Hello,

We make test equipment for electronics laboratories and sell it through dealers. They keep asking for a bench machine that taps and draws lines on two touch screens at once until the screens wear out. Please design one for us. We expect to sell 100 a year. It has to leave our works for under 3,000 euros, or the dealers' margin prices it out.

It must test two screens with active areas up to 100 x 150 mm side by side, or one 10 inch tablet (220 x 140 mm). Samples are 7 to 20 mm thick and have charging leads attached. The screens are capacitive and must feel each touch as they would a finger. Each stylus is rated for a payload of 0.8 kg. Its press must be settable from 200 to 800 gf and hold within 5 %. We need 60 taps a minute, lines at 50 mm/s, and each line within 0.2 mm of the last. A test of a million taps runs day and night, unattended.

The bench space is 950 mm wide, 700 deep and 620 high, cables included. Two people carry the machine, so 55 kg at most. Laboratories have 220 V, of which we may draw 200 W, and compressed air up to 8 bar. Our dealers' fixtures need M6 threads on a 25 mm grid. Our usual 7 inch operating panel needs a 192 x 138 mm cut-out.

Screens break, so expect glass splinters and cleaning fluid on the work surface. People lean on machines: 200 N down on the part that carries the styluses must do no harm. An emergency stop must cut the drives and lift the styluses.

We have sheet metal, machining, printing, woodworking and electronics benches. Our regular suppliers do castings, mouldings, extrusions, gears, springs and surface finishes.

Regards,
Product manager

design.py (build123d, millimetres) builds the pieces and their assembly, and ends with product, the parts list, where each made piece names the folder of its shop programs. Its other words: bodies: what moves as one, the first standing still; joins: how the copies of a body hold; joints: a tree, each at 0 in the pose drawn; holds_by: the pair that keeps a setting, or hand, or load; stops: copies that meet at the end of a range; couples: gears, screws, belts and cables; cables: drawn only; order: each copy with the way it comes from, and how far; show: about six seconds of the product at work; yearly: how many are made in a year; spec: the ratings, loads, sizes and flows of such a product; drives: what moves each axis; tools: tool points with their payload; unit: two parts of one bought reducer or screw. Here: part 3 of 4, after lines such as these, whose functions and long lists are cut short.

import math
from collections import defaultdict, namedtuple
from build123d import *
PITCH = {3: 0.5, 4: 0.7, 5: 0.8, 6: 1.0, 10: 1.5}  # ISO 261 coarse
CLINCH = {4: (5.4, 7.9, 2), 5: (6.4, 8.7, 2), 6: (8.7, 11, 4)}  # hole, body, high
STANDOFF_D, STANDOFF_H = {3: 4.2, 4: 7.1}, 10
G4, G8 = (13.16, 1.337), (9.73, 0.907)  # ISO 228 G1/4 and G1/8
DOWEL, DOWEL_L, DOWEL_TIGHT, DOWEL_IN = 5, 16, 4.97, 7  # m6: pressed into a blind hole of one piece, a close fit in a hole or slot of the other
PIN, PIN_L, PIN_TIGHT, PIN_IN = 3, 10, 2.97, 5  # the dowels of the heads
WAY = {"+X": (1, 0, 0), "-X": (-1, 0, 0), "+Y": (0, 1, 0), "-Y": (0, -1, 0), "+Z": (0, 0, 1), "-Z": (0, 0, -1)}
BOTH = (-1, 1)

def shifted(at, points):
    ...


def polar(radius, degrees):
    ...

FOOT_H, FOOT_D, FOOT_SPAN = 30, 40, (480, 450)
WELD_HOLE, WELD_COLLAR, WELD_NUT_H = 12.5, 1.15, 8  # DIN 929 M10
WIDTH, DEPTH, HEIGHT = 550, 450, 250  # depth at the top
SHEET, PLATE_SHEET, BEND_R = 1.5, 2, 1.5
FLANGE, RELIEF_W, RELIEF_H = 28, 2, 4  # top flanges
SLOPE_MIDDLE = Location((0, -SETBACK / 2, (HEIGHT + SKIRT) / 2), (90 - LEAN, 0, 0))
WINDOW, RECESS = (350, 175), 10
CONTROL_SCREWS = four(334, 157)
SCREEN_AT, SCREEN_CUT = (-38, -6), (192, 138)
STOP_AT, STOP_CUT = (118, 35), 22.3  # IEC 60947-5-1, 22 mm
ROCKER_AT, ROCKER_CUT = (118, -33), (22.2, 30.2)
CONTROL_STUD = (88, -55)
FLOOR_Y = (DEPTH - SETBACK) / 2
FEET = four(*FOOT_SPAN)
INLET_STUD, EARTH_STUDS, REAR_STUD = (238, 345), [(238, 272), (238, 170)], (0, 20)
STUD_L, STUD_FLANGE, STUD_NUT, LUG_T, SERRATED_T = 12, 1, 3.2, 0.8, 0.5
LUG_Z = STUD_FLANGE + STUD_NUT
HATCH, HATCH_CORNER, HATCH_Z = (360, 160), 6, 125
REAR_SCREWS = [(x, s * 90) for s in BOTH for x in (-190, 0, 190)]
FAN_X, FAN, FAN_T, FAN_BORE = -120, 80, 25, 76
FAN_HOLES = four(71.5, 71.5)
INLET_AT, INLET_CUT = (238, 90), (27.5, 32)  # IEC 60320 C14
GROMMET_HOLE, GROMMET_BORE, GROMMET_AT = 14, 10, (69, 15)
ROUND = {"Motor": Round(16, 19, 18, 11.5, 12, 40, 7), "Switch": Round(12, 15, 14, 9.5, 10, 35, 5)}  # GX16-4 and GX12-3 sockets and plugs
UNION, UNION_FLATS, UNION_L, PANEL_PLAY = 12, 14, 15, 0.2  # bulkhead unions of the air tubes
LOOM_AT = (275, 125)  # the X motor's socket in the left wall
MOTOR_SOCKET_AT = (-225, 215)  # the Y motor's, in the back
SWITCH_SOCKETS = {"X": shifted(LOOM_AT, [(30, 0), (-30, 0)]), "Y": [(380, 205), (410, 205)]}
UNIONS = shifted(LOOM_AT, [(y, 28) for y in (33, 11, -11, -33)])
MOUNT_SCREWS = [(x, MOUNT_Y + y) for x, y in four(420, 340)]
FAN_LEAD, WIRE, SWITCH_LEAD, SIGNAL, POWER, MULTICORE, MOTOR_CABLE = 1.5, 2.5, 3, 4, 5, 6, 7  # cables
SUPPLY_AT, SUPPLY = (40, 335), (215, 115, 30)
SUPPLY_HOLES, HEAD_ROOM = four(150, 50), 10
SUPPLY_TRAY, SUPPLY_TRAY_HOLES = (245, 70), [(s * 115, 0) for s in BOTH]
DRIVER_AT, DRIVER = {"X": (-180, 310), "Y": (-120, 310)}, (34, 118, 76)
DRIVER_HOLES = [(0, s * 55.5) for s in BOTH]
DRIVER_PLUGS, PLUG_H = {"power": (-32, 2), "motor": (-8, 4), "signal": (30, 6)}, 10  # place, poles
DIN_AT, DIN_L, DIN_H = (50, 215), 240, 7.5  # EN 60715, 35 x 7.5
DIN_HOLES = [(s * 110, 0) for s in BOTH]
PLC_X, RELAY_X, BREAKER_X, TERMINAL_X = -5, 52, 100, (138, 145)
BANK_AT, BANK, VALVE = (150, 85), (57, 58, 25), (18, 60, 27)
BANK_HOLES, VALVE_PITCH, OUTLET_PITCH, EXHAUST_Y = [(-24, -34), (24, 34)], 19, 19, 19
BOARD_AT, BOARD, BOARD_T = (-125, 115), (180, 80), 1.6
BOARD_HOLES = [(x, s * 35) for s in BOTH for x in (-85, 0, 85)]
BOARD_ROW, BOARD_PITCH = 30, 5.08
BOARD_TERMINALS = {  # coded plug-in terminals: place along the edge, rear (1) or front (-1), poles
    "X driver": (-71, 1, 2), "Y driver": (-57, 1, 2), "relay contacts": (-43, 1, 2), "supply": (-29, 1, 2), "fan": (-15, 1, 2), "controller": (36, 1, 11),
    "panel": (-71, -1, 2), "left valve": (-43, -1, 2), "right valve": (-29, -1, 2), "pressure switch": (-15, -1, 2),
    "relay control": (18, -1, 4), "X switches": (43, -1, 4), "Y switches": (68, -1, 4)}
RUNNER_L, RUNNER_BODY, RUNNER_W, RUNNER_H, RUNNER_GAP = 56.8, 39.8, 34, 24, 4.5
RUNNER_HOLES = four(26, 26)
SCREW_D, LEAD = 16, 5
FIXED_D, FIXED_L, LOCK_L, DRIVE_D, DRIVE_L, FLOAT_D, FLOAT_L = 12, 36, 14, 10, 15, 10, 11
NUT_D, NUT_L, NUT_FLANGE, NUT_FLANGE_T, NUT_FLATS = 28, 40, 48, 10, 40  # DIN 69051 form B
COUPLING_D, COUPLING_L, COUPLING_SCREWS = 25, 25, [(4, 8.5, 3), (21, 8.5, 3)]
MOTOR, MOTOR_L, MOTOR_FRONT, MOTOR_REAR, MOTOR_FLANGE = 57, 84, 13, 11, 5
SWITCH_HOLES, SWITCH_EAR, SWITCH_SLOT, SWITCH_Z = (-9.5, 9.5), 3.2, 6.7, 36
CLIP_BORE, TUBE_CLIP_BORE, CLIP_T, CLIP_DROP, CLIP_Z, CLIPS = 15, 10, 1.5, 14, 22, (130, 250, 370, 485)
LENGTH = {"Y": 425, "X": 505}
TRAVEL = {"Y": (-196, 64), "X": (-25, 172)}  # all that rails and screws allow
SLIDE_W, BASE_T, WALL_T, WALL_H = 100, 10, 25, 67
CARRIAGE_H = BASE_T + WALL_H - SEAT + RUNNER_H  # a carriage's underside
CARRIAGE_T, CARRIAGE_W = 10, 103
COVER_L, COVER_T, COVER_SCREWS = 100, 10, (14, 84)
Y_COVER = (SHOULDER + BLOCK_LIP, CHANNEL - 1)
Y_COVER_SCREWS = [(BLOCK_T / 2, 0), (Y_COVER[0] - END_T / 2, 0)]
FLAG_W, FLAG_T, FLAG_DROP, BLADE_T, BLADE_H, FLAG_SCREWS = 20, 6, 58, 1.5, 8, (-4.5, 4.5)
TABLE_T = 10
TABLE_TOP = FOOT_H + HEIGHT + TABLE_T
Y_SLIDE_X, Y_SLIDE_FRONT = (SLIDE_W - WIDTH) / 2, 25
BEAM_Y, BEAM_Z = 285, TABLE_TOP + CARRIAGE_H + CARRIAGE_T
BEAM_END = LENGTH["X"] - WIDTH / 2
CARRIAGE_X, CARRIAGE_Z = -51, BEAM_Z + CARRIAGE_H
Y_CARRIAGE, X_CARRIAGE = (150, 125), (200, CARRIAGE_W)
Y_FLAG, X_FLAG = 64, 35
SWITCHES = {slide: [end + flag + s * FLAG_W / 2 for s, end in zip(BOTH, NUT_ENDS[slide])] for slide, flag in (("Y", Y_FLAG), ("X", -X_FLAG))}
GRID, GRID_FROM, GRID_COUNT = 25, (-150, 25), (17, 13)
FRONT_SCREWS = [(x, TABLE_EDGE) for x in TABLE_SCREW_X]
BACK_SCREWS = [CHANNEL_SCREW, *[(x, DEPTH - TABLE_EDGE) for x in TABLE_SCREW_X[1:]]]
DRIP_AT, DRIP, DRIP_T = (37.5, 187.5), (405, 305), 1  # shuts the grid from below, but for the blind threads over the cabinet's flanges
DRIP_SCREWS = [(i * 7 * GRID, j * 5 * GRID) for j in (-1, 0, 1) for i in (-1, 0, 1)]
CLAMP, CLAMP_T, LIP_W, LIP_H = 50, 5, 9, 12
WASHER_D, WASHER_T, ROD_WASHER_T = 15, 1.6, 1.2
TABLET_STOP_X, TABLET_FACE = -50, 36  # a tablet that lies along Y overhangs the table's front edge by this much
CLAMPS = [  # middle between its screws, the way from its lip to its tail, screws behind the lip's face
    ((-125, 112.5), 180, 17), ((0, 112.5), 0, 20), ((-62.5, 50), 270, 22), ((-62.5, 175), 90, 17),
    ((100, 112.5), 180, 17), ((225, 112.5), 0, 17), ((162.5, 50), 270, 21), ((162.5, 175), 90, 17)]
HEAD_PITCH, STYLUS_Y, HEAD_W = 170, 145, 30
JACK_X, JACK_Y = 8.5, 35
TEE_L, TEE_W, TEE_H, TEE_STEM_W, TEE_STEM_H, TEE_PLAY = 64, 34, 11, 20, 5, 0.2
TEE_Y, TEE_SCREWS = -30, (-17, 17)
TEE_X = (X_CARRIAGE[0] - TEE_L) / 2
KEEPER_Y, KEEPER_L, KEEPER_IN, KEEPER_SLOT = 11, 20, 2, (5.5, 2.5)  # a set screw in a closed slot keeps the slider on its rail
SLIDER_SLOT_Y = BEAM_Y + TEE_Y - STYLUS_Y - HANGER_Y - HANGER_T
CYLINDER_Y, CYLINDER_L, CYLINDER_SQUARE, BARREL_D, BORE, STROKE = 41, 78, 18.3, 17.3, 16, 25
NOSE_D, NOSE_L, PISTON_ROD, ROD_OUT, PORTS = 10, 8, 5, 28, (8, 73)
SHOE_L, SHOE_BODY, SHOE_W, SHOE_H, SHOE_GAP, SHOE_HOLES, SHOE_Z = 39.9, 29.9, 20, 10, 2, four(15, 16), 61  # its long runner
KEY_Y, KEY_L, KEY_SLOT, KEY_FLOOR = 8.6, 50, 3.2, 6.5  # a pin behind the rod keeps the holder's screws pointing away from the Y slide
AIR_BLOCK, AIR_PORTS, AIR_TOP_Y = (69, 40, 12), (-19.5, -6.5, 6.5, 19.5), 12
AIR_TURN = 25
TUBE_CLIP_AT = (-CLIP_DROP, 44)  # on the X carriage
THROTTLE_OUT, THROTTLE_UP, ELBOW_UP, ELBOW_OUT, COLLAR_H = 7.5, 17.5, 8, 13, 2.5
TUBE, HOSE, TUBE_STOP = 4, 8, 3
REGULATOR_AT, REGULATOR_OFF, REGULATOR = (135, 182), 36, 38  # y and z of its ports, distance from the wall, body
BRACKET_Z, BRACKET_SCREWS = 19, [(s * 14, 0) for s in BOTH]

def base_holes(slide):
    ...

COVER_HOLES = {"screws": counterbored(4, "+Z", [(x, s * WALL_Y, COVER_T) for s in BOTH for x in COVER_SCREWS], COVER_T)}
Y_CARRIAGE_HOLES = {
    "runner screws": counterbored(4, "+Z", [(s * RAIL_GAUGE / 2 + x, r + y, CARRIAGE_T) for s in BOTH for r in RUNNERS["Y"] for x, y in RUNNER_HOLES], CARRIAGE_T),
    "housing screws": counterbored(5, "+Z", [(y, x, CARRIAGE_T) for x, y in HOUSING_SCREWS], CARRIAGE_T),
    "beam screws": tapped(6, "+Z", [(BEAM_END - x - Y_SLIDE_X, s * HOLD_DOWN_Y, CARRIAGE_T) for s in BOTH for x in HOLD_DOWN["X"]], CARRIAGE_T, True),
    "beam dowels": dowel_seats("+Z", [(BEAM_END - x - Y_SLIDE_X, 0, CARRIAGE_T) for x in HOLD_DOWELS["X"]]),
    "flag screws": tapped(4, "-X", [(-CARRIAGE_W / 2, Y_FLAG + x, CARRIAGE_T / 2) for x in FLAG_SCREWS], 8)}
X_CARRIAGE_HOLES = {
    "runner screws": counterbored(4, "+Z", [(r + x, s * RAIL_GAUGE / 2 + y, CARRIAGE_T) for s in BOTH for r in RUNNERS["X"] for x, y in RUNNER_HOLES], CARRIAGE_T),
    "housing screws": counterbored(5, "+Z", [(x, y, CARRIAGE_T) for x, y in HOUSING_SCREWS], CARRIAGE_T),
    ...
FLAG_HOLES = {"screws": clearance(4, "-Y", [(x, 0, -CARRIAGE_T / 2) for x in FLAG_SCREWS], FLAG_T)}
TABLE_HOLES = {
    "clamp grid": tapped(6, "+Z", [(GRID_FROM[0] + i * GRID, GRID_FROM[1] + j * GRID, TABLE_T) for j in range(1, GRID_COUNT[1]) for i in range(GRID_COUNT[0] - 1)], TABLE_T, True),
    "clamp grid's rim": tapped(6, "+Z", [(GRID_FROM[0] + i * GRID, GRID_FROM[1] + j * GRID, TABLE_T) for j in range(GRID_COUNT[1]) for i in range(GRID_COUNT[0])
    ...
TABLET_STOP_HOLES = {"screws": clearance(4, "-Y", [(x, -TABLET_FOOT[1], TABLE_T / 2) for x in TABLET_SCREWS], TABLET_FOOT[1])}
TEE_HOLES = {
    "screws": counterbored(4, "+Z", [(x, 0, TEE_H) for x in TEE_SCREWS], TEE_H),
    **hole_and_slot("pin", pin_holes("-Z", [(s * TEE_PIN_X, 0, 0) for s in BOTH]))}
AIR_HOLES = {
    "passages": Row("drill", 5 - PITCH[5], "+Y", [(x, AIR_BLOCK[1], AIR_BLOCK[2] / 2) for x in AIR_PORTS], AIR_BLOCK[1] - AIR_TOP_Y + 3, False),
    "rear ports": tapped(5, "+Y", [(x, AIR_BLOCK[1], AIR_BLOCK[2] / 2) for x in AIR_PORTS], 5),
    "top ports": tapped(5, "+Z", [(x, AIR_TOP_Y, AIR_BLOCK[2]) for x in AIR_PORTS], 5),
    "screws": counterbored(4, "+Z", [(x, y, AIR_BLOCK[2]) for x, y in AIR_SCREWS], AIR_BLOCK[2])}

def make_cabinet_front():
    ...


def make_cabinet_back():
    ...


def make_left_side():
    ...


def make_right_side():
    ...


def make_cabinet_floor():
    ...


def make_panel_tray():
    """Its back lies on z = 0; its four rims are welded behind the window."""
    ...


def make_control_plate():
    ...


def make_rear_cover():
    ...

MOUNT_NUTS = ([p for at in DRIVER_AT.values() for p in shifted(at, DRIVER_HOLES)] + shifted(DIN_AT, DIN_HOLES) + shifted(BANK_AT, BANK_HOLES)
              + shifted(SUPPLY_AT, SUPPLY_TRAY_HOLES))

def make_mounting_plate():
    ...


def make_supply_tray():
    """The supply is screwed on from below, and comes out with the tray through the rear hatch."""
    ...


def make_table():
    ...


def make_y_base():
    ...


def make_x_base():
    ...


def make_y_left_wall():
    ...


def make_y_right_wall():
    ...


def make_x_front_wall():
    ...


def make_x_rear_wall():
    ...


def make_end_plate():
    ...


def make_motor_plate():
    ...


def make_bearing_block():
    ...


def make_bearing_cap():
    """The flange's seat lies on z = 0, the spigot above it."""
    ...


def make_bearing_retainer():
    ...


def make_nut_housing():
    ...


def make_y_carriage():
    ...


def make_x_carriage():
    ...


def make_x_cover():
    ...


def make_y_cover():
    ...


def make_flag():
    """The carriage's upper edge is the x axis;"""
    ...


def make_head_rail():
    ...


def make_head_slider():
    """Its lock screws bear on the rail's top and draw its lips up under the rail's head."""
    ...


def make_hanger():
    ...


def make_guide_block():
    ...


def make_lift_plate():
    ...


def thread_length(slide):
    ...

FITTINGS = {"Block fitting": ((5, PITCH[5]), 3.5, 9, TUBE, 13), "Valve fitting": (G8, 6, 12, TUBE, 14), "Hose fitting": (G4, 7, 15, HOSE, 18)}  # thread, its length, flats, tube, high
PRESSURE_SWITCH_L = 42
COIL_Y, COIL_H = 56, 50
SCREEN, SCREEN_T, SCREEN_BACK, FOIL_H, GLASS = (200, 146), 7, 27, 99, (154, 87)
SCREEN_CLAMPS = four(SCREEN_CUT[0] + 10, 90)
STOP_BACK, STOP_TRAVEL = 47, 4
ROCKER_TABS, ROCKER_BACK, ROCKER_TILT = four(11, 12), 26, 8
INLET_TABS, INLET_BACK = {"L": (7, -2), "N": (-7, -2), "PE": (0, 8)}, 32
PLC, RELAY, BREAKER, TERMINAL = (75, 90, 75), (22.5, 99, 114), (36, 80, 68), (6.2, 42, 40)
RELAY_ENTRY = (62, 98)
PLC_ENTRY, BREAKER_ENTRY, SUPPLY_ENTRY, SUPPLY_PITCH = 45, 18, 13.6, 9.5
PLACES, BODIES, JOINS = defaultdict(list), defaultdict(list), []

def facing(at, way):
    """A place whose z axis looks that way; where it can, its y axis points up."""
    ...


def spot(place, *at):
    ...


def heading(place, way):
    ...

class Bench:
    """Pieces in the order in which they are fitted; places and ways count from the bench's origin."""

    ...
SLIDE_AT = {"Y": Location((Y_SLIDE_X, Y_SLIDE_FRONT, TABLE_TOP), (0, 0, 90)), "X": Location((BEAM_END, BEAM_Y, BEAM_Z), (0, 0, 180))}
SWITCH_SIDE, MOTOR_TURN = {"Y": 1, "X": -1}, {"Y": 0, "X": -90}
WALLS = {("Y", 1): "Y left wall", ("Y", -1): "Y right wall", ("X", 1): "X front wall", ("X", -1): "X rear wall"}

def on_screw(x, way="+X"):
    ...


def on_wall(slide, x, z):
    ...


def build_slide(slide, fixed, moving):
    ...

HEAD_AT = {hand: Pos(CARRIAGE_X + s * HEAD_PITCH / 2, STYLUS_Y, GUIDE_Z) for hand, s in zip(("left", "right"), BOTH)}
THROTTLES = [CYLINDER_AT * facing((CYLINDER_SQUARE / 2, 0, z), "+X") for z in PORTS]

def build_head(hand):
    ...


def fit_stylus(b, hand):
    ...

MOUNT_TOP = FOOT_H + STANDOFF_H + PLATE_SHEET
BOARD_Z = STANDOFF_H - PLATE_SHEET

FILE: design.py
def build_electrics():
    b = Bench("frame", Pos(0, 0, MOUNT_TOP))
    plate = b.fit("Mounting plate", Pos(0, 0, -PLATE_SHEET))
    b.fit("Standoff M3", [Pos(*at, -PLATE_SHEET) for at in shifted(BOARD_AT, BOARD_HOLES)], "-Z", 15, join=(plate, "press"))
    b.fit("Clinch nut M4", [facing((*at, -PLATE_SHEET), "-Z") for at in MOUNT_NUTS], "-Z", 10, join=(plate, "press"))
    t = Bench("frame", b.origin * Pos(*SUPPLY_AT))
    t.fit("Supply tray")
    t.fit("Power supply", Pos(0, 0, PLATE_SHEET))
    t.screws("Pan screw M4x6", [(*at, 0) for at in SUPPLY_HOLES], "-Z")
    b.take("supply", t, "+Z", 20)
    b.screws("Pan screw M4x8", [(*p, PLATE_SHEET) for p in shifted(SUPPLY_AT, SUPPLY_TRAY_HOLES)], "+Z")
    for at in DRIVER_AT.values():
        b.unit([("Driver", Pos(*at)), ("Driver plugs", Pos(*at, DRIVER[2]))])
        b.screws("Pan screw M4x8", [(*p, 3) for p in shifted(at, DRIVER_HOLES)], "+Z")
    rail = b.fit("DIN rail", Pos(*DIN_AT))
    b.screws("Pan screw M4x6", [(*p, 1) for p in shifted(DIN_AT, DIN_HOLES)], "+Z")
    for piece, places in (("Controller", [PLC_X]), ("Safety relay", [RELAY_X]), ("Breaker", [BREAKER_X]), ("Rail terminal", TERMINAL_X)):
        b.fit(piece, [Pos(x, DIN_AT[1], DIN_H) for x in places], join=(rail, "snap"))
    valves = [Pos(BANK_AT[0] + s * VALVE_PITCH / 2, BANK_AT[1], BANK[2]) for s in BOTH]
    b.unit([("Valve base", Pos(*BANK_AT))] + [(piece, at) for at in valves for piece in ("Valve body", "Valve coil")])
    b.screws("Pan screw M4x8", [(*p, 3) for p in shifted(BANK_AT, BANK_HOLES)], "+Z")
    port = Vector(BANK_AT[0] + BANK[0] / 2, BANK_AT[1], BANK[2] / 2)
    b.fitting("Hose fitting", port, "+X")
    b.fit("Silencer", [facing(port + Vector(0, s * EXHAUST_Y), "+X") for s in BOTH], "+X", 15)
    b.fit("Pressure switch", facing(port - Vector(BANK[0], 0), "-X"), "-X", 15)
    for valve in valves:
        for s in BOTH:
            b.fitting("Valve fitting", spot(valve, 0, s * OUTLET_PITCH / 2, VALVE[2]), "+Z")
    b.fit("Signal board", Pos(*BOARD_AT, BOARD_Z))
    b.screws("Pan screw M3x6", [(*at, BOARD_Z + BOARD_T) for at in shifted(BOARD_AT, BOARD_HOLES)], "+Z")
    return b


CABINET_AT = Pos(0, 0, FOOT_H)
CONTROL_AT = CABINET_AT * SLOPE_MIDDLE * Pos(0, 0, -RECESS)
CONTROL_LUG = facing((*CONTROL_STUD, -SHEET - LUG_Z), "-Z") * Rot(0, 0, -90)
EARTH_LUGS = [Location((*at, FOOT_H + PLATE_SHEET + z), (0, 0, turn)) for at in EARTH_STUDS for z, turn in ((LUG_Z, 90), (LUG_Z + LUG_T, -90))]
INLET_LUG = Location((*INLET_STUD, FOOT_H + PLATE_SHEET + LUG_Z), (0, 0, 90))
REAR_LUG = Location((*REAR_STUD, SHEET + LUG_Z), (0, 0, 90))
TABLE_LUG = facing((*TABLE_HOLES["earth screw"].at[0][:2], TABLE_TOP - TABLE_T), "-Z")
INLET_PLACE = facing((INLET_AT[0], DEPTH, FOOT_H + INLET_AT[1]), "+Y")
REGULATOR_PLACE = Pos(WIDTH / 2 + REGULATOR_OFF, *REGULATOR_AT)
REAR_AT = facing((0, DEPTH + SHEET, FOOT_H + HATCH_Z), "-Y")
MOTOR_SOCKET = {"X": CABINET_AT * facing((SHEET - WIDTH / 2, *LOOM_AT), "-X"), "Y": CABINET_AT * facing((MOTOR_SOCKET_AT[0], DEPTH - SHEET, MOTOR_SOCKET_AT[1]), "+Y")}
SWITCH_SOCKET = {slide: [CABINET_AT * facing((SHEET - WIDTH / 2, *at), "-X") for at in places] for slide, places in SWITCH_SOCKETS.items()}
WALL_SOCKETS = [("Motor", [MOTOR_SOCKET["X"]], "-X", "+X"), ("Motor", [MOTOR_SOCKET["Y"]], "+Y", "-Y"), ("Switch", SWITCH_SOCKET["X"] + SWITCH_SOCKET["Y"], "-X", "+X")]
UNION_AT = [CABINET_AT * facing((-WIDTH / 2, *at), "-X") for at in UNIONS]
LOOM_Y, LOOM_Z = BEAM_Y + SLIDE_W / 2 + CLIP_BORE / 2 + CLIP_T, BEAM_Z + BASE_T + CLIP_Z - CLIP_DROP
LOOP = [(body, Location(Plane(at, x_dir=across, z_dir=way))) for body, at, way, across in (  # the hanging loop
    ("frame", (-365, 325, 130), (-1, 2, 0), (2, 1, 0)),  # the lower tie gathers the leads from the wall
    ("beam", (-390, 395, 372), (6, -3, 1), (1, 2, 0)),  # free between the ties, the slack for the travel of Y bellies to the rear
    ("beam", (-334, 361, 399), (5, -3, 3), (3, 5, 0)))]  # the upper tie, behind the X motor
TIES = dict([LOOP[0], LOOP[-1]])


def earth(b, way, *layers):
    """Each stud takes a nut, its ring terminals, a lock washer and a second nut."""
    b.fit("Nut M4", [lug * Pos(0, 0, -STUD_NUT) for lug in layers[0]], way, 15)
    for lugs in layers:
        b.fit("Ring terminal", lugs, way, 15)
    b.fit("Lock washer", [lug * Pos(0, 0, LUG_T) for lug in layers[-1]], way, 15)
    b.fit("Nut M4", [lug * Pos(0, 0, LUG_T + SERRATED_T) for lug in layers[-1]], way, 15)


def build_controls():
    b = Bench("frame", CONTROL_AT)
    plate = b.fit("Control plate")
    b.fit("Earth stud", facing((*CONTROL_STUD, -SHEET), "-Z"), "-Z", join=(plate, "weld"))  # stud welded
    earth(b, "-Z", [CONTROL_LUG])
    panel, *face = b.unit([(piece, Pos(*SCREEN_AT)) for piece in ("Touch panel", "Touch foil", "Touch glass")])
    JOINS.extend([name, panel, "glue"] for name in face)
    for s, way in zip(BOTH, ("-X", "+X")):
        b.fit("Panel clamp", [Pos(*SCREEN_AT) * Location((x, y, 0), (0, 0, 90 - 90 * s)) for x, y in SCREEN_CLAMPS if x * s > 0], way, 6,
              join=(panel, "snap"))
    stop = Pos(*STOP_AT)
    b.unit([("Stop body", stop), ("Stop head", stop, "stop button")])
    b.fit("Stop nut", facing((*STOP_AT, -SHEET), "-Z"), "-Z")
    b.fit("Stop contacts", stop, "-Z")
    b.unit([("Rocker housing", Pos(*ROCKER_AT)), ("Rocker", Pos(*ROCKER_AT), "rocker")], join=(plate, "snap"))
    return b


def build_rear_cover():
    b, fan = Bench("frame", REAR_AT), Pos(FAN_X, 0, SHEET)
    cover = b.fit("Rear cover")
    b.fit("Earth stud", Pos(*REAR_STUD, SHEET), join=(cover, "weld"))
    earth(b, "+Z", [REAR_LUG])
    b.unit([("Fan frame", fan), ("Fan rotor", fan, "fan")])
    b.screws("Pan screw M4x35", [(FAN_X + x, y, 0) for x, y in FAN_HOLES], "-Z")
    b.fit("Fan nut", [fan * Pos(x, y, FAN_T) for x, y in FAN_HOLES])
    return b


def build_cabinet():
    b = Bench("frame")
    floor = b.fit("Cabinet floor", Pos(0, FLOOR_Y, FOOT_H))
    feet = [Pos(x, FLOOR_Y + y) for x, y in FEET]
    b.fit("Weld nut", [foot * Pos(0, 0, FOOT_H + PLATE_SHEET) for foot in feet], join=(floor, "weld"))  # projection welded
    b.fit("Earth stud", [Pos(*at, FOOT_H + PLATE_SHEET) for at in (INLET_STUD, *EARTH_STUDS)], join=(floor, "weld"))
    sides = [b.fit(piece, Pos(s * WIDTH / 2, 0, FOOT_H), way, join=(floor, "weld")) for piece, s, way in (("Left side", -1, "-X"), ("Right side", 1, "+X"))]
    f = Bench("frame", CONTROL_AT)
    front = f.fit("Cabinet front", CONTROL_AT.inverse() * CABINET_AT)
    tray = f.fit("Panel tray", Pos(0, 0, -2 * SHEET), "-Z", 10, join=(front, "weld"))
    f.fit("Clinch nut M5", [facing((*at, -2 * SHEET), "-Z") for at in CONTROL_SCREWS], "-Z", 5, join=(tray, "press"))
    f.origin = Location()
    f.fit("Clinch nut M6", [facing((*at, FOOT_H + HEIGHT - SHEET), "-Z") for at in FRONT_SCREWS], "-Z", 10, join=(front, "press"))
    b.take("front", f, "-Y", 60)
    f = Bench("frame")
    back = f.fit("Cabinet back", Pos(0, DEPTH, FOOT_H))
    f.fit("Clinch nut M6", [facing((*at, FOOT_H + HEIGHT - SHEET), "-Z") for at in BACK_SCREWS], "-Z", 10, join=(back, "press"))
    f.fit("Clinch nut M4", [REAR_AT * Pos(*at, 2 * SHEET) for at in REAR_SCREWS], "-Y", 10, join=(back, "press"))
    b.take("back", f, "+Y", 40)
    JOINS.extend([end, other, "weld"] for end in (front, back) for other in (floor, *sides))  # TIG, dressed flush
    b.fit("Clinch nut M4", [REGULATOR_PLACE * facing((-REGULATOR_OFF - SHEET, *at), "-X") for at in BRACKET_SCREWS], "-X", 5, join=(sides[1], "press"))
    b.fit("Standoff M4", [Pos(*at, FOOT_H) for at in MOUNT_SCREWS], "-Z", 15, join=(floor, "press"))
    for k, foot in enumerate(feet):
        f = Bench("frame", foot)
        f.unit([("Foot stud", Location()), ("Foot pad", Location())])
        f.fit("Foot nut", facing((0, 0, FOOT_H), "-Z"))
        b.take(f"foot {k + 1}", f, "-Z", 30)
    b.fit("Grommet", CABINET_AT * facing((WIDTH / 2, *GROMMET_AT), "+X"), "+X", 10)
    for kind, places, out, inward in WALL_SOCKETS:
        b.steps.append({"put": [b.copy(kind + " socket", at) for at in places], "path": [list(Vector(WAY[inward]) * 2 * FLANGE), [0, 0, HEIGHT / 2]]})
        b.fit(kind + " socket nut", [at * Pos(0, 0, SHEET) for at in places], out, 20)
    for at in UNION_AT:
        union, *collars = b.unit([("Union", at), *[("Union collar", at * Rot(turn, 0, 0) * Pos(0, 0, UNION_L)) for turn in (0, 180)]], "-X", 25)
        JOINS.extend([collar, union, "snap"] for collar in collars)
    b.fit("Union nut", [at * facing((0, 0, -SHEET), "-Z") for at in UNION_AT], "+X", 25)
    b.fit("Inlet", INLET_PLACE, "+Y", join=(back, "snap"))
    earth(b, "+Z", [INLET_LUG])
    earth(b, "+Z", EARTH_LUGS[0::2], EARTH_LUGS[1::2])
    b.fit("Regulator bracket", REGULATOR_PLACE, "+X")
    b.screws("Pan screw M4x6", [spot(REGULATOR_PLACE, SHEET - REGULATOR_OFF, *at) for at in BRACKET_SCREWS], "+X")
    b.fit("Regulator", REGULATOR_PLACE, "-Z", 50)
    b.fit("Regulator ring", REGULATOR_PLACE * Pos(0, 0, BRACKET_Z + SHEET), travel=45)
    case, *face = b.unit([(piece, REGULATOR_PLACE * facing((REGULATOR / 2, 0, 0), "+X")) for piece in ("Gauge case", "Gauge bezel", "Gauge dial")], "+X")
    JOINS.extend([name, case, "press"] for name in face)
    for s, way in zip(BOTH, ("-Y", "+Y")):
        b.fitting("Hose fitting", spot(REGULATOR_PLACE, 0, s * REGULATOR / 2, 0), way)
    return b


X_CARRIAGE_AT = Pos(CARRIAGE_X, BEAM_Y, CARRIAGE_Z)
AIR_AT = X_CARRIAGE_AT * Pos(0, -X_CARRIAGE[1] / 2, CARRIAGE_T)
ELBOWS = [AIR_AT * Location((x, AIR_TOP_Y, AIR_BLOCK[2]), (0, 0, 180 + math.copysign(AIR_TURN, x))) for x in AIR_PORTS]
TUBE_CLIP = X_CARRIAGE_AT * Location(Plane((*TUBE_CLIP_AT, CARRIAGE_T), x_dir=(0, -1, 0), z_dir=(-1, 0, 0)))


def build_machine():
    b = build_cabinet()
    b.take("electrics", build_electrics(), "+Z", HEIGHT + 10)
    b.screws("Pan screw M4x6", [(*at, MOUNT_TOP) for at in MOUNT_SCREWS], "+Z")
    b.origin = CONTROL_AT
    b.take("controls", build_controls(), "+Z", 70)
    b.screws("Pan screw M5x8", [(*at, 0) for at in CONTROL_SCREWS], "+Z")
    b.origin = Location()
    b.take("rear cover", build_rear_cover(), "+Y", 50)
    b.screws("Pan screw M4x6", [spot(REAR_AT, *at, 0) for at in REAR_SCREWS], "+Y")

    t, table_at = Bench("frame"), Pos(0, 0, TABLE_TOP - TABLE_T)
    table = t.fit("Table", table_at)
    t.dowels(table_at, TABLE_HOLES["slide dowels"], table)
    drip = table_at * Pos(*DRIP_AT, -DRIP_T)
    t.fit("Drip sheet", drip, "-Z")
    t.screws("Pan screw M3x6", [spot(drip, *at, 0) for at in DRIP_SCREWS], "-Z")
    t.fit("Ring terminal", TABLE_LUG, "-Z")
    t.fit("Lock washer", TABLE_LUG * Pos(0, 0, LUG_T), "-Z")
    t.screws("Pan screw M4x6", [spot(TABLE_LUG, 0, 0, LUG_T + SERRATED_T)], "-Z")
    b.take("table", t, "+Z", 40)
    b.screw_down(table_at, TABLE_HOLES["cabinet screws"], 12)  # heads bedded in silicone, which then fills the groove under the table's edge
    tablet_stop = table_at * Pos(TABLET_STOP_X, 0, 0)
    b.fit("Tablet stop", tablet_stop, "-Y")
    b.screw_down(tablet_stop, TABLET_STOP_HOLES["screws"], 16)
    stations = [(Location((*at, TABLE_TOP), (0, 0, turn)), behind) for at, turn, behind in CLAMPS]
    b.fit("Sample clamp", [at * Pos(-behind, 0, 0) for at, behind in stations], travel=15)
    washers = [at * Pos(0, s * GRID / 2, CLAMP_T) for at, _ in stations for s in BOTH]
    b.fit("Clamp washer", washers, travel=10)
    b.screws("Cap screw M6x16", [spot(washer, 0, 0, WASHER_T) for washer in washers], "+Z")

    b.take("Y slide", build_slide("Y", "frame", "beam"), "+Z", 40)
    b.screw_down(SLIDE_AT["Y"], base_holes("Y")["hold-down screws"], 12)
    cover = SLIDE_AT["Y"] * Pos(LENGTH["Y"] - Y_COVER[0], 0, BASE_T + WALL_H)
    b.fit("Y cover", cover)
    b.screws("Pan screw M3x6", [spot(cover, *at, SHEET) for at in Y_COVER_SCREWS], "+Z")

    b.body, at = "beam", Pos(Y_SLIDE_X, BEAM_Y, TABLE_TOP + CARRIAGE_H)
    c = Bench("beam")
    carriage = c.fit("Y carriage", at)
    c.dowels(at, Y_CARRIAGE_HOLES["beam dowels"], carriage)  # pressed on the bench: no force goes through the runners
    b.take("Y carriage", c, "+Z", 40)
    b.screw_down(at, Y_CARRIAGE_HOLES["runner screws"], 10)
    b.screw_down(at, Y_CARRIAGE_HOLES["housing screws"], 16)
    flag = at * Location((-CARRIAGE_W / 2, Y_FLAG, CARRIAGE_T), (0, 0, 90))
    b.fit("Flag", flag, "-X")
    b.screws("Cap screw M4x12", [spot(flag, x, FLAG_T, z) for x, _, z in FLAG_HOLES["screws"].at], "-X")
    b.take("X slide", build_slide("X", "beam", "carriage"), "+Z", 40)
    b.screw_down(SLIDE_AT["X"], base_holes("X")["hold-down screws"], 12)
    at = SLIDE_AT["X"] * Pos(LENGTH["X"] - COVER_L, 0, BASE_T + WALL_H)
    b.fit("X cover", at)
    b.screw_down(at, COVER_HOLES["screws"], 16)
    clips = [SLIDE_AT["X"] * on_wall("X", x, CLIP_Z) for x in CLIPS]
    b.fit("Loom clip", clips, "+Y")
    b.screws("Cap screw M4x10", [spot(clip, 0, 2 * CLIP_T, 0) for clip in clips], "+Y")

    b.body, at = "carriage", X_CARRIAGE_AT
    c = Bench("carriage")
    carriage = c.fit("X carriage", at)
    c.pins(at, X_CARRIAGE_HOLES["head rail pins"], carriage)
    b.take("X carriage", c, "+Z", 40)
    b.screw_down(at, X_CARRIAGE_HOLES["runner screws"], 10)
    b.screw_down(at, X_CARRIAGE_HOLES["housing screws"], 16)
    flag = at * Pos(X_FLAG, X_CARRIAGE[1] / 2, CARRIAGE_T)
    b.fit("Flag", flag, "+Y")
    b.screws("Cap screw M4x12", [spot(flag, x, FLAG_T, z) for x, _, z in FLAG_HOLES["screws"].at], "+Y")
    a = Bench("carriage")
    a.fit("Air block", AIR_AT)
    for at_port in AIR_HOLES["rear ports"].at:
        a.fitting("Block fitting", spot(AIR_AT, *at_port), "+Y")
    for elbow in ELBOWS:
        a.swivel("Elbow", elbow, (ELBOW_OUT, ELBOW_UP), "+Z")
    b.take("air block", a, "+Z", 30)
    b.screw_down(AIR_AT, AIR_HOLES["screws"], 16)
    b.fit("Tube clip", TUBE_CLIP)
    b.screws("Cap screw M4x10", [spot(TUBE_CLIP, 0, 2 * CLIP_T, 0)], "+Z")
    for s, hand, way in zip(BOTH, HEAD_AT, ("-X", "+X")):
        rail = at * Pos(s * TEE_X, TEE_Y, CARRIAGE_T)
        b.fit("Head rail", rail)
        b.screw_down(rail, TEE_HOLES["screws"], 16)
        b.take(hand + " head", build_head(hand), way, HEAD_W + 1)
        b.screws(f"Set screw M5x{KEEPER_L}", [spot(at, s * HEAD_PITCH / 2, TEE_Y + KEEPER_Y, CARRIAGE_T + TEE_H - KEEPER_IN + KEEPER_L)], "+Z")
        fit_stylus(b, hand)
        b.screws("Cap screw M5x25", [spot(at, s * HEAD_PITCH / 2 + k * JACK_X, TEE_Y - SLIDER_SLOT_Y + JACK_Y, CARRIAGE_T + TEE_H + 25) for k in BOTH], "+Z")

    b.body = "frame"
    for kind, places, out, _ in WALL_SOCKETS:
        b.fit(kind + " plug", places, out, 15)
    b.steps.append({"put": [b.copy("Cable tie", at, body) for body, at in TIES.items()], "in_place": "tied"})
    return b.steps


ORDER = build_machine()

# ---------------------------------------------------------------- cables and tubes
CABLE_BEND = 3.3  # radius, in diameters
LOOM = {"motor": (0, 0), "switches": [polar(5, a) for a in (30, 150)], "tubes": [polar(5.5, a) for a in (340, 293, 247, 200)]}  # places in the bundle
TUBES_FREE_X = BEAM_END - CLIPS[1] + 5  # where the tubes leave their last clip on the beam
TUBE_BIGHT = (CARRIAGE_X + sum(TRAVEL["X"]) / 2, LOOM_Y + 55, LOOM_Z - 60)  # their slack hangs behind the beam, amid the travel of X
WALL_X = -WIDTH / 2
LOW = MOUNT_TOP + SUPPLY_ENTRY  # the level of the harness on the mounting plate


def laid(body, d, *corners):
    """Straight runs on one body, with a bend at each corner."""
    points = [Vector(p) for p in corners]
    ways = [(b - a).normalized() for a, b in zip(points, points[1:])]
    through = [(points[0], ways[0])]
    for p, a, b in zip(points[1:], ways, ways[1:]):
        back = CABLE_BEND * d * math.tan(math.radians(a.get_angle(b)) / 2)
        through += [(p - a * back, a), (p + b * back, b)] if back > 0.01 else [(p, a)]
    return [[body, list(p), list(way)] for p, way in through + [(points[-1], ways[-1])]]


def hung(body, *points):
    """Free curves, by point and heading."""
    return [[body, list(Vector(p)), list(Vector(way).normalized())] for p, way in points]


def cable(d, finish, through):
    return {"d": d, "finish": finish, "through": through}


def wire(d, colour, *corners):
    return cable(d, colour + " plastic", laid("frame", d, *corners))


def level(p, z):
    return Vector(p).X, Vector(p).Y, z


def board_way(name, y, shift=0):
    """From a terminal of the signal board straight out to y."""
    x, row, _ = BOARD_TERMINALS[name]
    return [(BOARD_AT[0] + x + shift, BOARD_AT[1] + row * BOARD_ROW, LOW), (BOARD_AT[0] + x + shift, y, LOW)]


def driver_way(slide, plug, z):
    """From z down into a driver's plug."""
    x, y = DRIVER_AT[slide]
    return [(x, y + DRIVER_PLUGS[plug][0], z), (x, y + DRIVER_PLUGS[plug][0], MOUNT_TOP + DRIVER[2] + PLUG_H)]


def control_way(at, shift, back, z):
    """From the back of a control, square to the plate, and down to z."""
    x, y = at[0] + shift[0], at[1] + shift[1]
    return [spot(CONTROL_AT, x, y, -back), spot(CONTROL_AT, x, y, -back - 16), level(spot(CONTROL_AT, x, y, -back - 16), z)]


def supply_way(pole, x):
    y = SUPPLY_AT[1] + (pole - 4) * SUPPLY_PITCH
    return [(SUPPLY_AT[0] + SUPPLY[0] / 2, y, LOW), (x, y, LOW)]


def lug_way(lug, z=None):
    way = [spot(lug, 14, 0, 2.5), spot(lug, 32, 0, 2.5)]
    return way + [level(way[1], z)] if z else way


def socket_way(place, kind, out):
    """Straight out from the plug's tail, or inward from the socket's cups."""
    start = ROUND[kind].long if out > 0 else -ROUND[kind].back
    return [spot(place, 0, 0, start), spot(place, 0, 0, start + out)]


def loom(d, place, start, on_beam):
    """From its plug in the left wall round the hanging loop, and through the clips behind the beam."""
    y, z = LOOM_Y + place[0], LOOM_Z + place[1]
    loop = [point for body, at in LOOP for point in hung(body, (spot(at, *place, 0), heading(at, "+Z")))]
    return hung("frame", (start, WAY["-X"])) + loop + laid("beam", d, (WALL_X - 4, y, z), *on_beam(y, z))


def mains_wires():
    rail, z = DIN_AT[1], MOUNT_TOP + DIN_H + BREAKER_ENTRY
    for k, (pole, colour) in enumerate((("L", "brown"), ("N", "blue"))):
        tab, x, lane = spot(INLET_PLACE, *INLET_TABS[pole], -INLET_BACK), TERMINAL_X[k], 258 - 5 * k
        yield wire(WIRE, colour, tab, (tab.X, lane, tab.Z), (x, lane, tab.Z), (x, lane, z), (x, rail + TERMINAL[1] / 2, z))
        yield wire(WIRE, colour, *control_way(ROCKER_AT, ROCKER_TABS[k], ROCKER_BACK, z), (113 + 3 * k, 150, z), (x, 178, z), (x, rail - TERMINAL[1] / 2, z))
        x = BREAKER_X + BOTH[k] * BREAKER[0] / 4
        yield wire(WIRE, colour, *control_way(ROCKER_AT, ROCKER_TABS[3 - k], ROCKER_BACK, z), (x, 30, z), (x, rail - BREAKER[1] / 2, z))
        way = supply_way(8 - k, 185 - 5 * k)
        yield wire(WIRE, colour, *way, (way[1][0], 266 + 4 * k, z), (x, 266 + 4 * k, z), (x, rail + BREAKER[1] / 2, z))
    tab = spot(INLET_PLACE, *INLET_TABS["PE"], -INLET_BACK)
    yield wire(WIRE, "green", *lug_way(INLET_LUG, tab.Z), tab)
    yield wire(WIRE, "green", *lug_way(EARTH_LUGS[0], LOW + 8), *supply_way(6, 200)[::-1])
    behind = spot(REAR_AT * REAR_LUG, 32, 0, 210)  # slack to lay the cover down
    yield wire(WIRE, "green", *lug_way(EARTH_LUGS[1], behind.Z), behind, *lug_way(REAR_AT * REAR_LUG)[::-1])
    yield wire(WIRE, "green", *lug_way(EARTH_LUGS[2], 255), *lug_way(TABLE_LUG, 255)[::-1])
    behind = spot(CONTROL_AT * CONTROL_LUG, 32, 0, 20)
    yield wire(WIRE, "green", *lug_way(EARTH_LUGS[3], behind.Z), behind, *lug_way(CONTROL_AT * CONTROL_LUG)[::-1])


def control_cables():
    front, rear, z = DIN_AT[1] - PLC[1] / 2, DIN_AT[1] + PLC[1] / 2, MOUNT_TOP + DIN_H + PLC_ENTRY
    yield wire(POWER, "red", *supply_way(2.5, 168), (168, 269, LOW), (-93, 269, LOW), (-93, 205, LOW), *board_way("supply", 205)[::-1])
    yield wire(POWER, "red", *board_way("X driver", 230), (DRIVER_AT["X"][0], 230, 150), *driver_way("X", "power", 150))
    x = DRIVER_AT["Y"][0]
    yield wire(POWER, "red", *board_way("Y driver", 215), (x, 215, LOW + 12), (x, 250, 150), *driver_way("Y", "power", 150))
    for s, colour in zip(BOTH, ("black", "red")):
        fan = spot(REAR_AT, FAN_X + 30 + s, -FAN / 2, FAN_T / 2)
        slack = [(fan.X, y, high) for y, high in ((385, LOW), (385, LOW + 70), (405, LOW + 70), (405, LOW))]
        yield wire(FAN_LEAD, colour, *board_way("fan", 195 - s, s * BOARD_PITCH / 2), (-82 + s, 195 - s, LOW), *slack, level(fan, LOW), fan)
    way = board_way("controller", 182)
    yield wire(MULTICORE, "grey", *way, level(way[1], z + 2), (way[1][0], 120, z), (PLC_X - 20, 120, z), (PLC_X - 20, front, z))
    for slide, x, high in (("Y", PLC_X - 25, 150), ("X", PLC_X - 15, 157)):
        way = driver_way(slide, "signal", high)
        yield wire(SIGNAL, "grey", (x, rear, z), (x, way[0][1], z), (x, way[0][1], high), *way)
    yield wire(SIGNAL, "red", *control_way(SCREEN_AT, (-60, -50), SCREEN_BACK, LOW), *board_way("panel", 10)[::-1])
    yield wire(POWER, "grey", *control_way(SCREEN_AT, (58, -50), SCREEN_BACK, z)[:2], (SCREEN_AT[0] + 58, 40, z), (SCREEN_AT[0] + 58, front, z))
    front, (low, high) = DIN_AT[1] - RELAY[1] / 2, (MOUNT_TOP + DIN_H + entry for entry in RELAY_ENTRY)
    for s in BOTH:
        x = RELAY_X + 5 * s
        yield wire(SIGNAL, "yellow", *control_way(STOP_AT, (s * 5.5, -s * 10), STOP_BACK, high)[:2], (x + 30, 80, high), (x, 130, high), (x, front, high))
    way = board_way("relay contacts", 182)
    yield wire(POWER, "red", *way, level(way[1], low), (-120, 132, low), (RELAY_X - 5, 132, low), (RELAY_X - 5, front, low))
    yield wire(SIGNAL, "yellow", *board_way("relay control", 22), (RELAY_X + 5, 22, LOW), (RELAY_X + 5, 22, low), (RELAY_X + 5, front, low))
    tail = Vector(BANK_AT[0] - BANK[0] / 2 - PRESSURE_SWITCH_L, BANK_AT[1], MOUNT_TOP + BANK[2] / 2)
    yield wire(SWITCH_LEAD, "black", tail, (40, tail.Y, tail.Z), (40, 44, LOW), *board_way("pressure switch", 44)[::-1])
    for s, hand in zip(BOTH, HEAD_AT):
        plug, x, y, z = (BANK_AT[0] + s * VALVE_PITCH / 2, BANK_AT[1] + COIL_Y, MOUNT_TOP + BANK[2] + COIL_H), 72 - 3 * s, 33 + 3 * s, 135 + 3 * s
        yield wire(SIGNAL, "black", plug, level(plug, z), (x, plug[1], z), (x, y, z), (x, y, LOW), *board_way(hand + " valve", y)[::-1])


def axis_cables():
    def outlet(slide):
        return spot(SLIDE_AT[slide] * on_screw(LENGTH[slide], "-X") * Rot(0, 0, -MOTOR_TURN[slide]), 0, -MOTOR / 2 - 3, MOTOR_REAR / 2 - MOTOR_L)

    def switch(slide, k):
        return spot(SLIDE_AT[slide] * on_wall(slide, SWITCHES[slide][k], SWITCH_Z), 0, SWITCH_SLOT, -10)

    way = socket_way(MOTOR_SOCKET["Y"], "Motor", 10)
    yield wire(MOTOR_CABLE, "black", outlet("Y"), level(outlet("Y"), way[0].Z), way[0])
    for slide, socket in MOTOR_SOCKET.items():
        way = socket_way(socket, "Motor", -25)
        yield wire(MOTOR_CABLE, "black", *way, *driver_way(slide, "motor", way[0].Z))
    end = outlet("X")
    yield cable(MOTOR_CABLE, "black plastic", loom(MOTOR_CABLE, LOOM["motor"], socket_way(MOTOR_SOCKET["X"], "Motor", 1)[0],
                                                    lambda y, z: [(-220, y, z), (-220, y + 45, end.Z), (end.X, y + 45, end.Z), end]))
    for k, s in enumerate(BOTH):
        for slide, inward, lane in (("Y", 15, 52), ("X", 27, 61)):
            way, y = socket_way(SWITCH_SOCKET[slide][k], "Switch", -inward - 2 * s), lane - 2 * s
            yield wire(SWITCH_LEAD, "black", *way, level(way[1], LOW), (way[1].X, y, LOW), *board_way(slide + " switches", y, 4 * s)[::-1])
        end, way = switch("Y", k), socket_way(SWITCH_SOCKET["Y"][k], "Switch", 14)
        yield wire(SWITCH_LEAD, "black", end, level(end, 285), level(way[1], 262), *way[::-1])
        end = switch("X", k)
        yield cable(SWITCH_LEAD, "black plastic", loom(SWITCH_LEAD, LOOM["switches"][k], socket_way(SWITCH_SOCKET["X"][k], "Switch", 1)[0],
                                                        lambda y, z: [(end.X - 30, y, z), level(end, z), end]))

def air_tubes():
    start = spot(REGULATOR_PLACE, 0, -REGULATOR / 2 - TUBE_STOP, 0)
    y, z = GROMMET_AT[0], FOOT_H + GROMMET_AT[1]
    port = Vector(BANK_AT[0] + BANK[0] / 2 + TUBE_STOP, BANK_AT[1], MOUNT_TOP + BANK[2] / 2)
    yield cable(HOSE, "#f0402c plastic", hung("frame", (start, WAY["-Y"]), (start + Vector(0, -21), WAY["-Y"]), ((315, 40, 160), (0.2, -1, -1)),
                                              ((324, 19, 110), (0.14, 0, -1)), ((321, 19, 74), (-0.24, 0.1, -1)), ((314, 34, 48), (-0.17, 1, -0.6)),
                                              ((302, 58, 43), (-0.9, 1, 0.1)), ((278, y, z), WAY["-X"]),
                                              (port + Vector(20, 0), WAY["-X"]), (port, WAY["-X"])))
    for k, (x, elbow) in enumerate(zip(AIR_PORTS, ELBOWS)):
        lowers = k in (0, 3)  # each valve's rear outlet; its front one is open at rest and lifts
        valve = (BANK_AT[0] + BOTH[k // 2] * VALVE_PITCH / 2, BANK_AT[1] + BOTH[lowers] * OUTLET_PITCH / 2, MOUNT_TOP + BANK[2] + VALVE[2] + TUBE_STOP)
        port = spot(AIR_AT, x, AIR_BLOCK[1] + TUBE_STOP, AIR_BLOCK[2] / 2)
        inner, clip = spot(UNION_AT[k], 0, 0, -TUBE_STOP), spot(TUBE_CLIP, 0, TUBE_CLIP_BORE / 2 + CLIP_T, -CLIP_DROP)
        clip += Vector(BOTH[k // 2], 0, BOTH[not lowers]) * TUBE / 2
        bight = Vector(TUBE_BIGHT) + Vector(BOTH[k // 2], 0, BOTH[lowers]) * TUBE / 2
        outer, mouth = (spot(UNION_AT[k], 0, 0, z) for z in (TUBE_STOP, UNION_L + COLLAR_H))
        yield wire(TUBE, "#202826", valve, level(valve, inner.Z), (valve[0] - 5 * lowers, inner.Y, inner.Z), inner)
        yield cable(TUBE, "#202826 plastic", hung("frame", (outer, WAY["-X"])) + loom(TUBE, LOOM["tubes"][k], mouth, lambda y, z: [(TUBES_FREE_X, y, z)])
                    + hung("beam", (bight, WAY["+Y"]))
                    + hung("carriage", *[(p, WAY["-Y"]) for p in (clip + Vector(0, 12), clip - Vector(0, 5), port + Vector(0, 13), port)]))
        throttle = HEAD_AT["left" if x < 0 else "right"] * THROTTLES[lowers]
        start, end = spot(elbow, 0, ELBOW_OUT, ELBOW_UP), spot(throttle, 0, THROTTLE_UP, THROTTLE_OUT)
        out = heading(elbow, "+Y")
        arch = [(start, out), (start + out * 3, out)]
        if lowers:  # to the upper port
            arch += [(level((start + end) / 2, 543), level(end - start, 0)), (end + Vector(0, 0, 4), WAY["-Z"])]
        else:  # behind the upper throttle to the lower port
            arch += [(level((start + end) / 2, 549), level(end - start, 0)), (end + Vector(0, 10, 72), WAY["-Z"]), (end + Vector(0, 10, 40), WAY["-Z"]), (end + Vector(0, 0, 4), WAY["-Z"])]
        yield cable(TUBE, "#e8ecec plastic", hung("carriage", *arch, (end, WAY["-Z"])))


# ---------------------------------------------------------------- parts list
ALUMINIUM, STEEL, STAINLESS, ACETAL = "aluminium 6061-T6", "steel DC01", "stainless steel 304", "acetal (POM)"
PALE_GREEN, BLUE, BLACK = "#b4c6bc paint", "#2840d0 plastic", "black plastic"


def made(material, finish, *names):
    return {name: {"folder": name.lower().replace(" ", "_"), "material": material, "finish": finish} for name in names}


def bought(unit, **parts):
    """The parts of one unit, each as material, finish, grams and threads."""
    return {name.replace("_", " "): {"bought": unit, "material": material, "finish": finish, "grams": grams, **({"threads": threads} if threads else {})}
            for name, (material, finish, grams, *threads) in parts.items()}


def thread(male, size, start, end):
    d, pitch = size if isinstance(size, tuple) else (size, PITCH[size])
    start, end = (list(p) if isinstance(p, tuple) else [0, 0, p] for p in (start, end))
    return {"male": male, "d": d, "pitch": pitch, "from": start, "to": end}


def ball_screw(slide, grams):
    long = thread_length(slide)
    return bought(f"ball screw and nut 16 x 5, thread {long} long, C7, 13.5 kN", **{
        f"{slide} ball screw": ("bearing steel", "bright steel", grams, thread(True, (SCREW_D, LEAD), 0, long), thread(True, (FIXED_D, 1), long + FIXED_L - LOCK_L, long + FIXED_L)),
        f"{slide} ball nut": ("bearing steel", "grey steel", 220, thread(False, (SCREW_D, LEAD), -NUT_FLANGE_T, NUT_L))})


def fitting(name, unit, grams):
    size, long = FITTINGS[name][:2]
    return bought(unit, **{name: ("brass", "nickel", grams, thread(True, size, 0, -long)), name + " collar": ("pom", BLUE, 0.3)})


def connector(kind, series, rating, socket, plug):
    size = ROUND[kind]
    return {**bought(f"aviation connector {series}, panel socket with nut, {rating}", **{
        kind + " socket": ("zinc alloy", "nickel", socket, thread(True, (size.thread, 1), 0, size.front)),
        kind + " socket nut": ("brass", "nickel", 1, thread(False, (size.thread, 1), 0, 2))}),
        **bought(f"aviation plug {series}, keyed, with cable clamp, {rating}", **{kind + " plug": ("zinc alloy", "nickel", plug, thread(False, (size.thread, 1), 4.5, size.front))})}


PIECES = {
    **made(STEEL, PALE_GREEN, "Cabinet front", "Cabinet back", "Left side", "Right side", "Cabinet floor", "Panel tray", "Rear cover"),
    **made("galvanised steel DX51D", "zinc steel", "Mounting plate", "Supply tray", "Drip sheet"),
    **made(STAINLESS, "brushed stainless steel", "Control plate", "Y cover", "Housing shim"),
    **made(ALUMINIUM, "aluminium", "Table", "Y base", "X base", *WALLS.values(), "End plate", "Motor plate", "Bearing block", "Bearing cap", "Bearing retainer", "Nut housing",
           "Y carriage", "X carriage", "X cover", "Flag", "Head rail", "Head slider", "Hanger", "Guide block", "Lift plate", "Lift post", "Air block", "Weight seat", "Tip holder",
           "Stop block"),
    **made("brass C360", "brass", "Tip", "Rod sleeve"),
    **made("stainless steel 303", "stainless steel", "Bearing spacer"),
    **made("hardened shaft steel", "ground steel", "Stylus rod"),
    **made(ACETAL, "white plastic", "Sample clamp", "Tablet stop"),
    **made("FR4", "green plastic", "Signal board"),
    **{name: {"bought": "ISO4762 " + name.split()[-1], "finish": "blackened steel"} for name in PLACES if name.startswith("Cap screw")},
    **{name: {"bought": "ISO7045 " + name.split()[-1], "finish": "nickel"} for name in PLACES if name.startswith("Pan screw")},
    **{f"Clinch nut M{size}": {"bought": f"CLINCH M{size}"} for size in CLINCH},
    **{f"Standoff M{size}": {"bought": f"STANDOFF M{size}x{STANDOFF_H}"} for size in STANDOFF_D},
    **{name: {"bought": "ISO4026 " + name.split()[-1], "finish": "blackened steel"} for name in PLACES if name.startswith("Set screw")},
    "Dowel": {"bought": f"ISO2338 {DOWEL}x{DOWEL_L}"},
    "Head pin": {"bought": f"ISO2338 {PIN}x{PIN_L}"},
    "Key pin": {"bought": f"ISO2338 {PIN}x{KEY_L}"},
    "Nut M4": {"bought": "ISO4032 M4"},
    "Fan nut": {"bought": "ISO10511 M4"},
    "Rod nut": {"bought": "ISO4035 M5"},
    "Foot nut": {"bought": "ISO4035 M10"},
    "Floating bearing inner": {"bought": "BEARING 6000"},
    "Floating bearing outer": {"bought": "BEARING 6000"},
    **bought("angular contact ball bearing 7001 2RZ DB, 12 x 28 x 8, sealed and greased, of a matched preloaded pair",
             Fixed_bearing_inner=("bearing steel", "ground steel", 7), Fixed_bearing_outer=("bearing steel", "ground steel", 15)),
    **bought("self-locking bearing nut M12 x 1", Lock_nut=("steel", "blackened steel", 9, thread(False, (FIXED_D, 1), 0, 8))),
    **bought("shaft circlip DIN 471 10 x 1, groove 9.6 x 1.1", Circlip=("spring steel", "blackened spring steel", 0.4)),
    **bought("flat washer 6.4 x 15 x 1.6", Clamp_washer=("steel", "zinc steel", 1.4)),
    **bought("large flat washer ISO 7093, 5.3 x 15 x 1.2", Rod_washer=("steel", "zinc steel", 1.5)),
    **bought("dowel pin with M3 pulling thread, DIN 7979, 5 x 16", Pull_dowel=("steel", "ground steel", 2.1)),
    **bought("self-adhesive polyurethane buffer 8 x 6, 90 Shore A", Buffer=("polyurethane rubber", "black rubber", 0.4)),
    **bought("conductive silicone stylus nib, 8 mm, push-on", Nib=("silicone", "black rubber", 0.3)),
    **bought("hexagon weld nut DIN 929 M10", Weld_nut=("mild steel S235", "steel", 10, thread(False, 10, -WELD_COLLAR, WELD_NUT_H))),
    **bought("weld stud ISO 13918 PT M4 x 12", Earth_stud=(STAINLESS, "stainless steel", 1.3, thread(True, 4, STUD_FLANGE, STUD_L))),
    **bought("serrated lock washer DIN 6798 A 4.3", Lock_washer=("spring steel", "zinc steel", 0.15)),
    **bought("crimp ring terminal M4, 1.5-2.5 mm2", Ring_terminal=("copper, tinned", "tin", 0.8)),
    **bought("levelling foot M10 x 30, base 40, 150 kg", Foot_stud=("steel", "zinc steel", 30, thread(True, 10, 20, 50)), Foot_pad=("pa6", BLACK, 16)),
    **bought("rubber grommet 14 x 10, 1.5 mm panel", Grommet=("rubber", "black rubber", 1)),
    **connector("Motor", "GX16-4", "5 A", 12, 20),
    **connector("Switch", "GX12-3", "5 A", 6, 11),
    **bought("push-in pneumatic bulkhead union M12 x 1, 4 mm tube, with nut", Union=("brass", "nickel", 18, thread(True, (UNION, 1), 0, -UNION_L)), Union_collar=("pom", BLUE, 0.3),
             Union_nut=("brass", "nickel", 2, thread(False, (UNION, 1), 0, 4))),
    **bought(f"nylon P-clip {CLIP_BORE}", Loom_clip=("pa6", BLACK, 2)),
    **bought(f"nylon P-clip {TUBE_CLIP_BORE}", Tube_clip=("pa6", BLACK, 1)),
    **bought("nylon cable tie 3.6 x 100", Cable_tie=("pa66", "white plastic", 0.4)),
    **bought("miniature profile rail and long carriage MGN9H, 70 long, preloaded, 2.5 kN, 19 N m", Lift_rail=("bearing steel", "ground steel", 27),
             Lift_runner=("bearing steel", "grey steel", 26, *[thread(False, 3, (x, SHOE_H, z), (x, SHOE_H - 3, z)) for x, z in SHOE_HOLES])),
    **bought("profile rail and two carriages 15, low, 405 long, 7.8 kN", Rail=("bearing steel", "grey steel", 505),
             Runner=("bearing steel", "blackened steel", 150, *[thread(False, 4, (*at, RUNNER_H), (*at, RUNNER_H - 6)) for at in RUNNER_HOLES])),
    **ball_screw("Y", 535),
    **ball_screw("X", 650),
    **bought("flexible clamp coupling 25 x 25, bores 8 and 10, 3 N m", Coupling=("aluminium", "aluminium", 25, *[thread(False, 3, (x, y, -0.5), (x, y, -9)) for x, y, _ in COUPLING_SCREWS])),
    **bought("NEMA stepper motor 23, 57 x 84, D shaft 8, 2.2 N m, 3 A", Motor_flange=("die-cast aluminium", "aluminium", 95), Motor_stator=("laminated steel", "black paint", 620),
             Motor_end=("die-cast aluminium", "aluminium", 75), Motor_rotor=("steel", "ground steel", 360)),
    **bought("slotted photo sensor 5 mm, 24 V NPN, with lead", Photo_switch=("pbt", BLACK, 5)),
    **bought("linear ball bush 10 x 19 x 55, long, square flange, 588 N", Ball_bush=("bearing steel", "grey steel", 75), Ball_cage=("bearing steel", "bright steel", 15)),
    **bought("pen air cylinder 16 x 25, double acting, 121 N at 6 bar",
             Cylinder=("stainless steel 304 and aluminium", "stainless steel", 50, thread(True, (NOSE_D, 1), 0, -NOSE_L), *[thread(False, 5, (CYLINDER_SQUARE / 2, 0, z), (4, 0, z)) for z in PORTS]),
             Piston=("stainless steel", "chrome", 18, thread(True, PISTON_ROD, -ROD_OUT, 15 - ROD_OUT))),
    **bought("cylinder nose nut M10 x 1", Nose_nut=("steel", "nickel", 3, thread(False, (NOSE_D, 1), 0, 4))),
    **bought("meter-out throttle elbow M5, 4 mm tube", Throttle_stem=("brass", "nickel", 5, thread(True, 5, 0, -3.5)), Throttle_body=("pbt", BLACK, 2), Throttle_collar=("pom", BLUE, 0.3)),
    **bought("push-in swivel elbow M5, 4 mm tube", Elbow_stem=("brass", "nickel", 3, thread(True, 5, 0, -3.5)), Elbow_body=("pbt", "light grey plastic", 1.5), Elbow_collar=("pom", BLUE, 0.3)),
    **fitting("Block fitting", "push-in pneumatic fitting M5, 4 mm tube, hexagon socket", 5),
    **fitting("Valve fitting", "push-in pneumatic fitting G1/8, 4 mm tube, hexagon socket", 12),
    **fitting("Hose fitting", "push-in pneumatic fitting G1/4, 8 mm tube, hexagon socket", 20),
    **bought("sintered bronze silencer G1/4", Silencer=("bronze", "brass", 14, thread(True, G4, 0, -7))),
    **bought("air pressure switch G1/4, 1 to 10 bar, closes over 3 bar, 24 V, with lead", Pressure_switch=("brass", "brass", 60, thread(True, G4, 0, -8))),
    **bought("air pressure regulator G1/4, 0.5 to 8 bar, with ring nut and bracket",
             Regulator=("die-cast aluminium", BLACK, 170, thread(True, (30, 1.5), BRACKET_Z, 31), thread(False, G8, (REGULATOR / 2, 0, 0), (REGULATOR / 2 - 8, 0, 0)),
                        *[thread(False, G4, (0, s * REGULATOR / 2, 0), (0, s * (REGULATOR / 2 - 10), 0)) for s in BOTH]),
             Regulator_ring=("pom", "#c8382c plastic", 4, thread(False, (30, 1.5), 0, 6)), Regulator_bracket=("steel", "black paint", 26)),
    **bought("back entry pressure gauge 40, G1/8, 10 bar", Gauge_case=("steel", "black paint", 45, thread(True, G8, 0, -6)), Gauge_bezel=("steel", "grey steel", 8), Gauge_dial=("aluminium", "white paint", 6)),
    **bought("bank of two pneumatic solenoid valves 5/2, G1/8, 24 V DC 2.5 W",
             Valve_base=("aluminium", "aluminium", 190, *[thread(False, G4, (BANK[0] / 2, y, BANK[2] / 2), (BANK[0] / 2 - 10, y, BANK[2] / 2)) for y in (-EXHAUST_Y, 0, EXHAUST_Y)],
                         thread(False, G4, (-BANK[0] / 2, 0, BANK[2] / 2), (10 - BANK[0] / 2, 0, BANK[2] / 2))),
             Valve_body=("aluminium", "aluminium", 62, *[thread(False, G8, (0, s * OUTLET_PITCH / 2, VALVE[2]), (0, s * OUTLET_PITCH / 2, VALVE[2] - 8)) for s in BOTH]),
             Valve_coil=("pa6 over copper", BLACK, 58)),
    **bought("7 inch touch panel 24 V 8 W, with four clamps", Touch_panel=("pc-abs", "#24282a plastic", 440), Touch_foil=("pet", "#343e42 plastic", 5), Touch_glass=("glass", "#586468 plastic", 55),
             Panel_clamp=("pa66", BLACK, 4)),
    **bought("emergency stop button 22 mm, low 40 mm head, twist release, 2 NC", Stop_body=("pa6", BLACK, 12, thread(True, (22, 1.5), -13, -0.5)), Stop_head=("pa6", "#d8444c plastic", 14),
             Stop_nut=("pa6", "grey plastic", 3, thread(False, (22, 1.5), 0, 6)), Stop_contacts=("pa6", "grey plastic", 28)),
    **bought("KCD4 lit mains switch 32 x 25, 2-pole, 16 A, 230 V", Rocker_housing=("pa66", BLACK, 12), Rocker=("pc", "red plastic", 3)),
    **bought("IEC appliance inlet C14, 10 A, with fuse T3.15 A, snap-in, 1.5 mm panel", Inlet=("pa6", BLACK, 17)),
    **bought("enclosed power supply 24 V 200 W, 8.8 A, 215 x 115 x 30", Power_supply=("aluminium", "aluminium", 660, *[thread(False, 4, (*at, 0), (*at, 5.5)) for at in SUPPLY_HOLES])),
    **bought("stepper driver 24 V, 4.2 A peak, with plug-in terminals", Driver=("aluminium", "black paint", 260), Driver_plugs=("pa66", "green plastic", 20)),
    **bought("DIN rail 35 x 7.5, 240 long", DIN_rail=("steel", "zinc steel", 85)),
    **bought("programmable controller 24 V 6 W, 12 inputs, 8 transistor outputs, two pulse axes", Controller=("pc-abs", "light grey plastic", 300)),
    **bought("two-channel emergency stop safety relay 24 V 2 W, force-guided contacts 6 A, monitored reset", Safety_relay=("pa66", "yellow plastic", 190)),
    **bought("miniature circuit breaker, 2-pole, C4, 230 V", Breaker=("pa66", "white plastic", 200)),
    **bought("DIN rail terminal block 4 mm2", Rail_terminal=("pa66", "grey plastic", 9)),
    **bought("axial fan 80 x 80 x 25, 24 V 2.4 W, 64 m3/h", Fan_frame=("pbt", BLACK, 44), Fan_rotor=("pbt", "dark grey plastic", 30)),
}
for name in ("Grommet", "Circlip"):
    PIECES[name]["flexible"] = True


def copies(name, piece):
    return [place * piece for place in PLACES[name]]


if __name__ == "__main__":
    assembly = Compound(children=[
        *copies("Cabinet front", make_cabinet_front()),  # Cabinet front
        *copies("Cabinet back", make_cabinet_back()),  # Cabinet back
        *copies("Left side", make_left_side()),  # Left side
        *copies("Right side", make_right_side()),  # Right side
        *copies("Cabinet floor", make_cabinet_floor()),  # Cabinet floor
        *copies("Panel tray", make_panel_tray()),  # Panel tray
        *copies("Rear cover", make_rear_cover()),  # Rear cover
        *copies("Mounting plate", make_mounting_plate()),  # Mounting plate
        *copies("Supply tray", make_supply_tray()),  # Supply tray
        *copies("Control plate", make_control_plate()),  # Control plate
        *copies("Y cover", make_y_cover()),  # Y cover
        *copies("Flag", make_flag()),  # Flag
        *copies("Table", make_table()),  # Table
        *copies("Y base", make_y_base()),  # Y base
        *copies("X base", make_x_base()),  # X base
        *copies("Y left wall", make_y_left_wall()),  # Y left wall
        *copies("Y right wall", make_y_right_wall()),  # Y right wall
        *copies("X front wall", make_x_front_wall()),  # X front wall
        *copies("X rear wall", make_x_rear_wall()),  # X rear wall
        *copies("End plate", make_end_plate()),  # End plate
        *copies("Motor plate", make_motor_plate()),  # Motor plate
        *copies("Bearing block", make_bearing_block()),  # Bearing block
        *copies("Bearing cap", make_bearing_cap()),  # Bearing cap
        *copies("Bearing retainer", make_bearing_retainer()),  # Bearing retainer
        *copies("Nut housing", make_nut_housing()),  # Nut housing
        *copies("Y carriage", make_y_carriage()),  # Y carriage
        *copies("X carriage", make_x_carriage()),  # X carriage
        *copies("X cover", make_x_cover()),  # X cover
        *copies("Head rail", make_head_rail()),  # Head rail
        *copies("Head slider", make_head_slider()),  # Head slider
        *copies("Hanger", make_hanger()),  # Hanger
        *copies("Guide block", make_guide_block()),  # Guide block
        *copies("Lift plate", make_lift_plate()),  # Lift plate
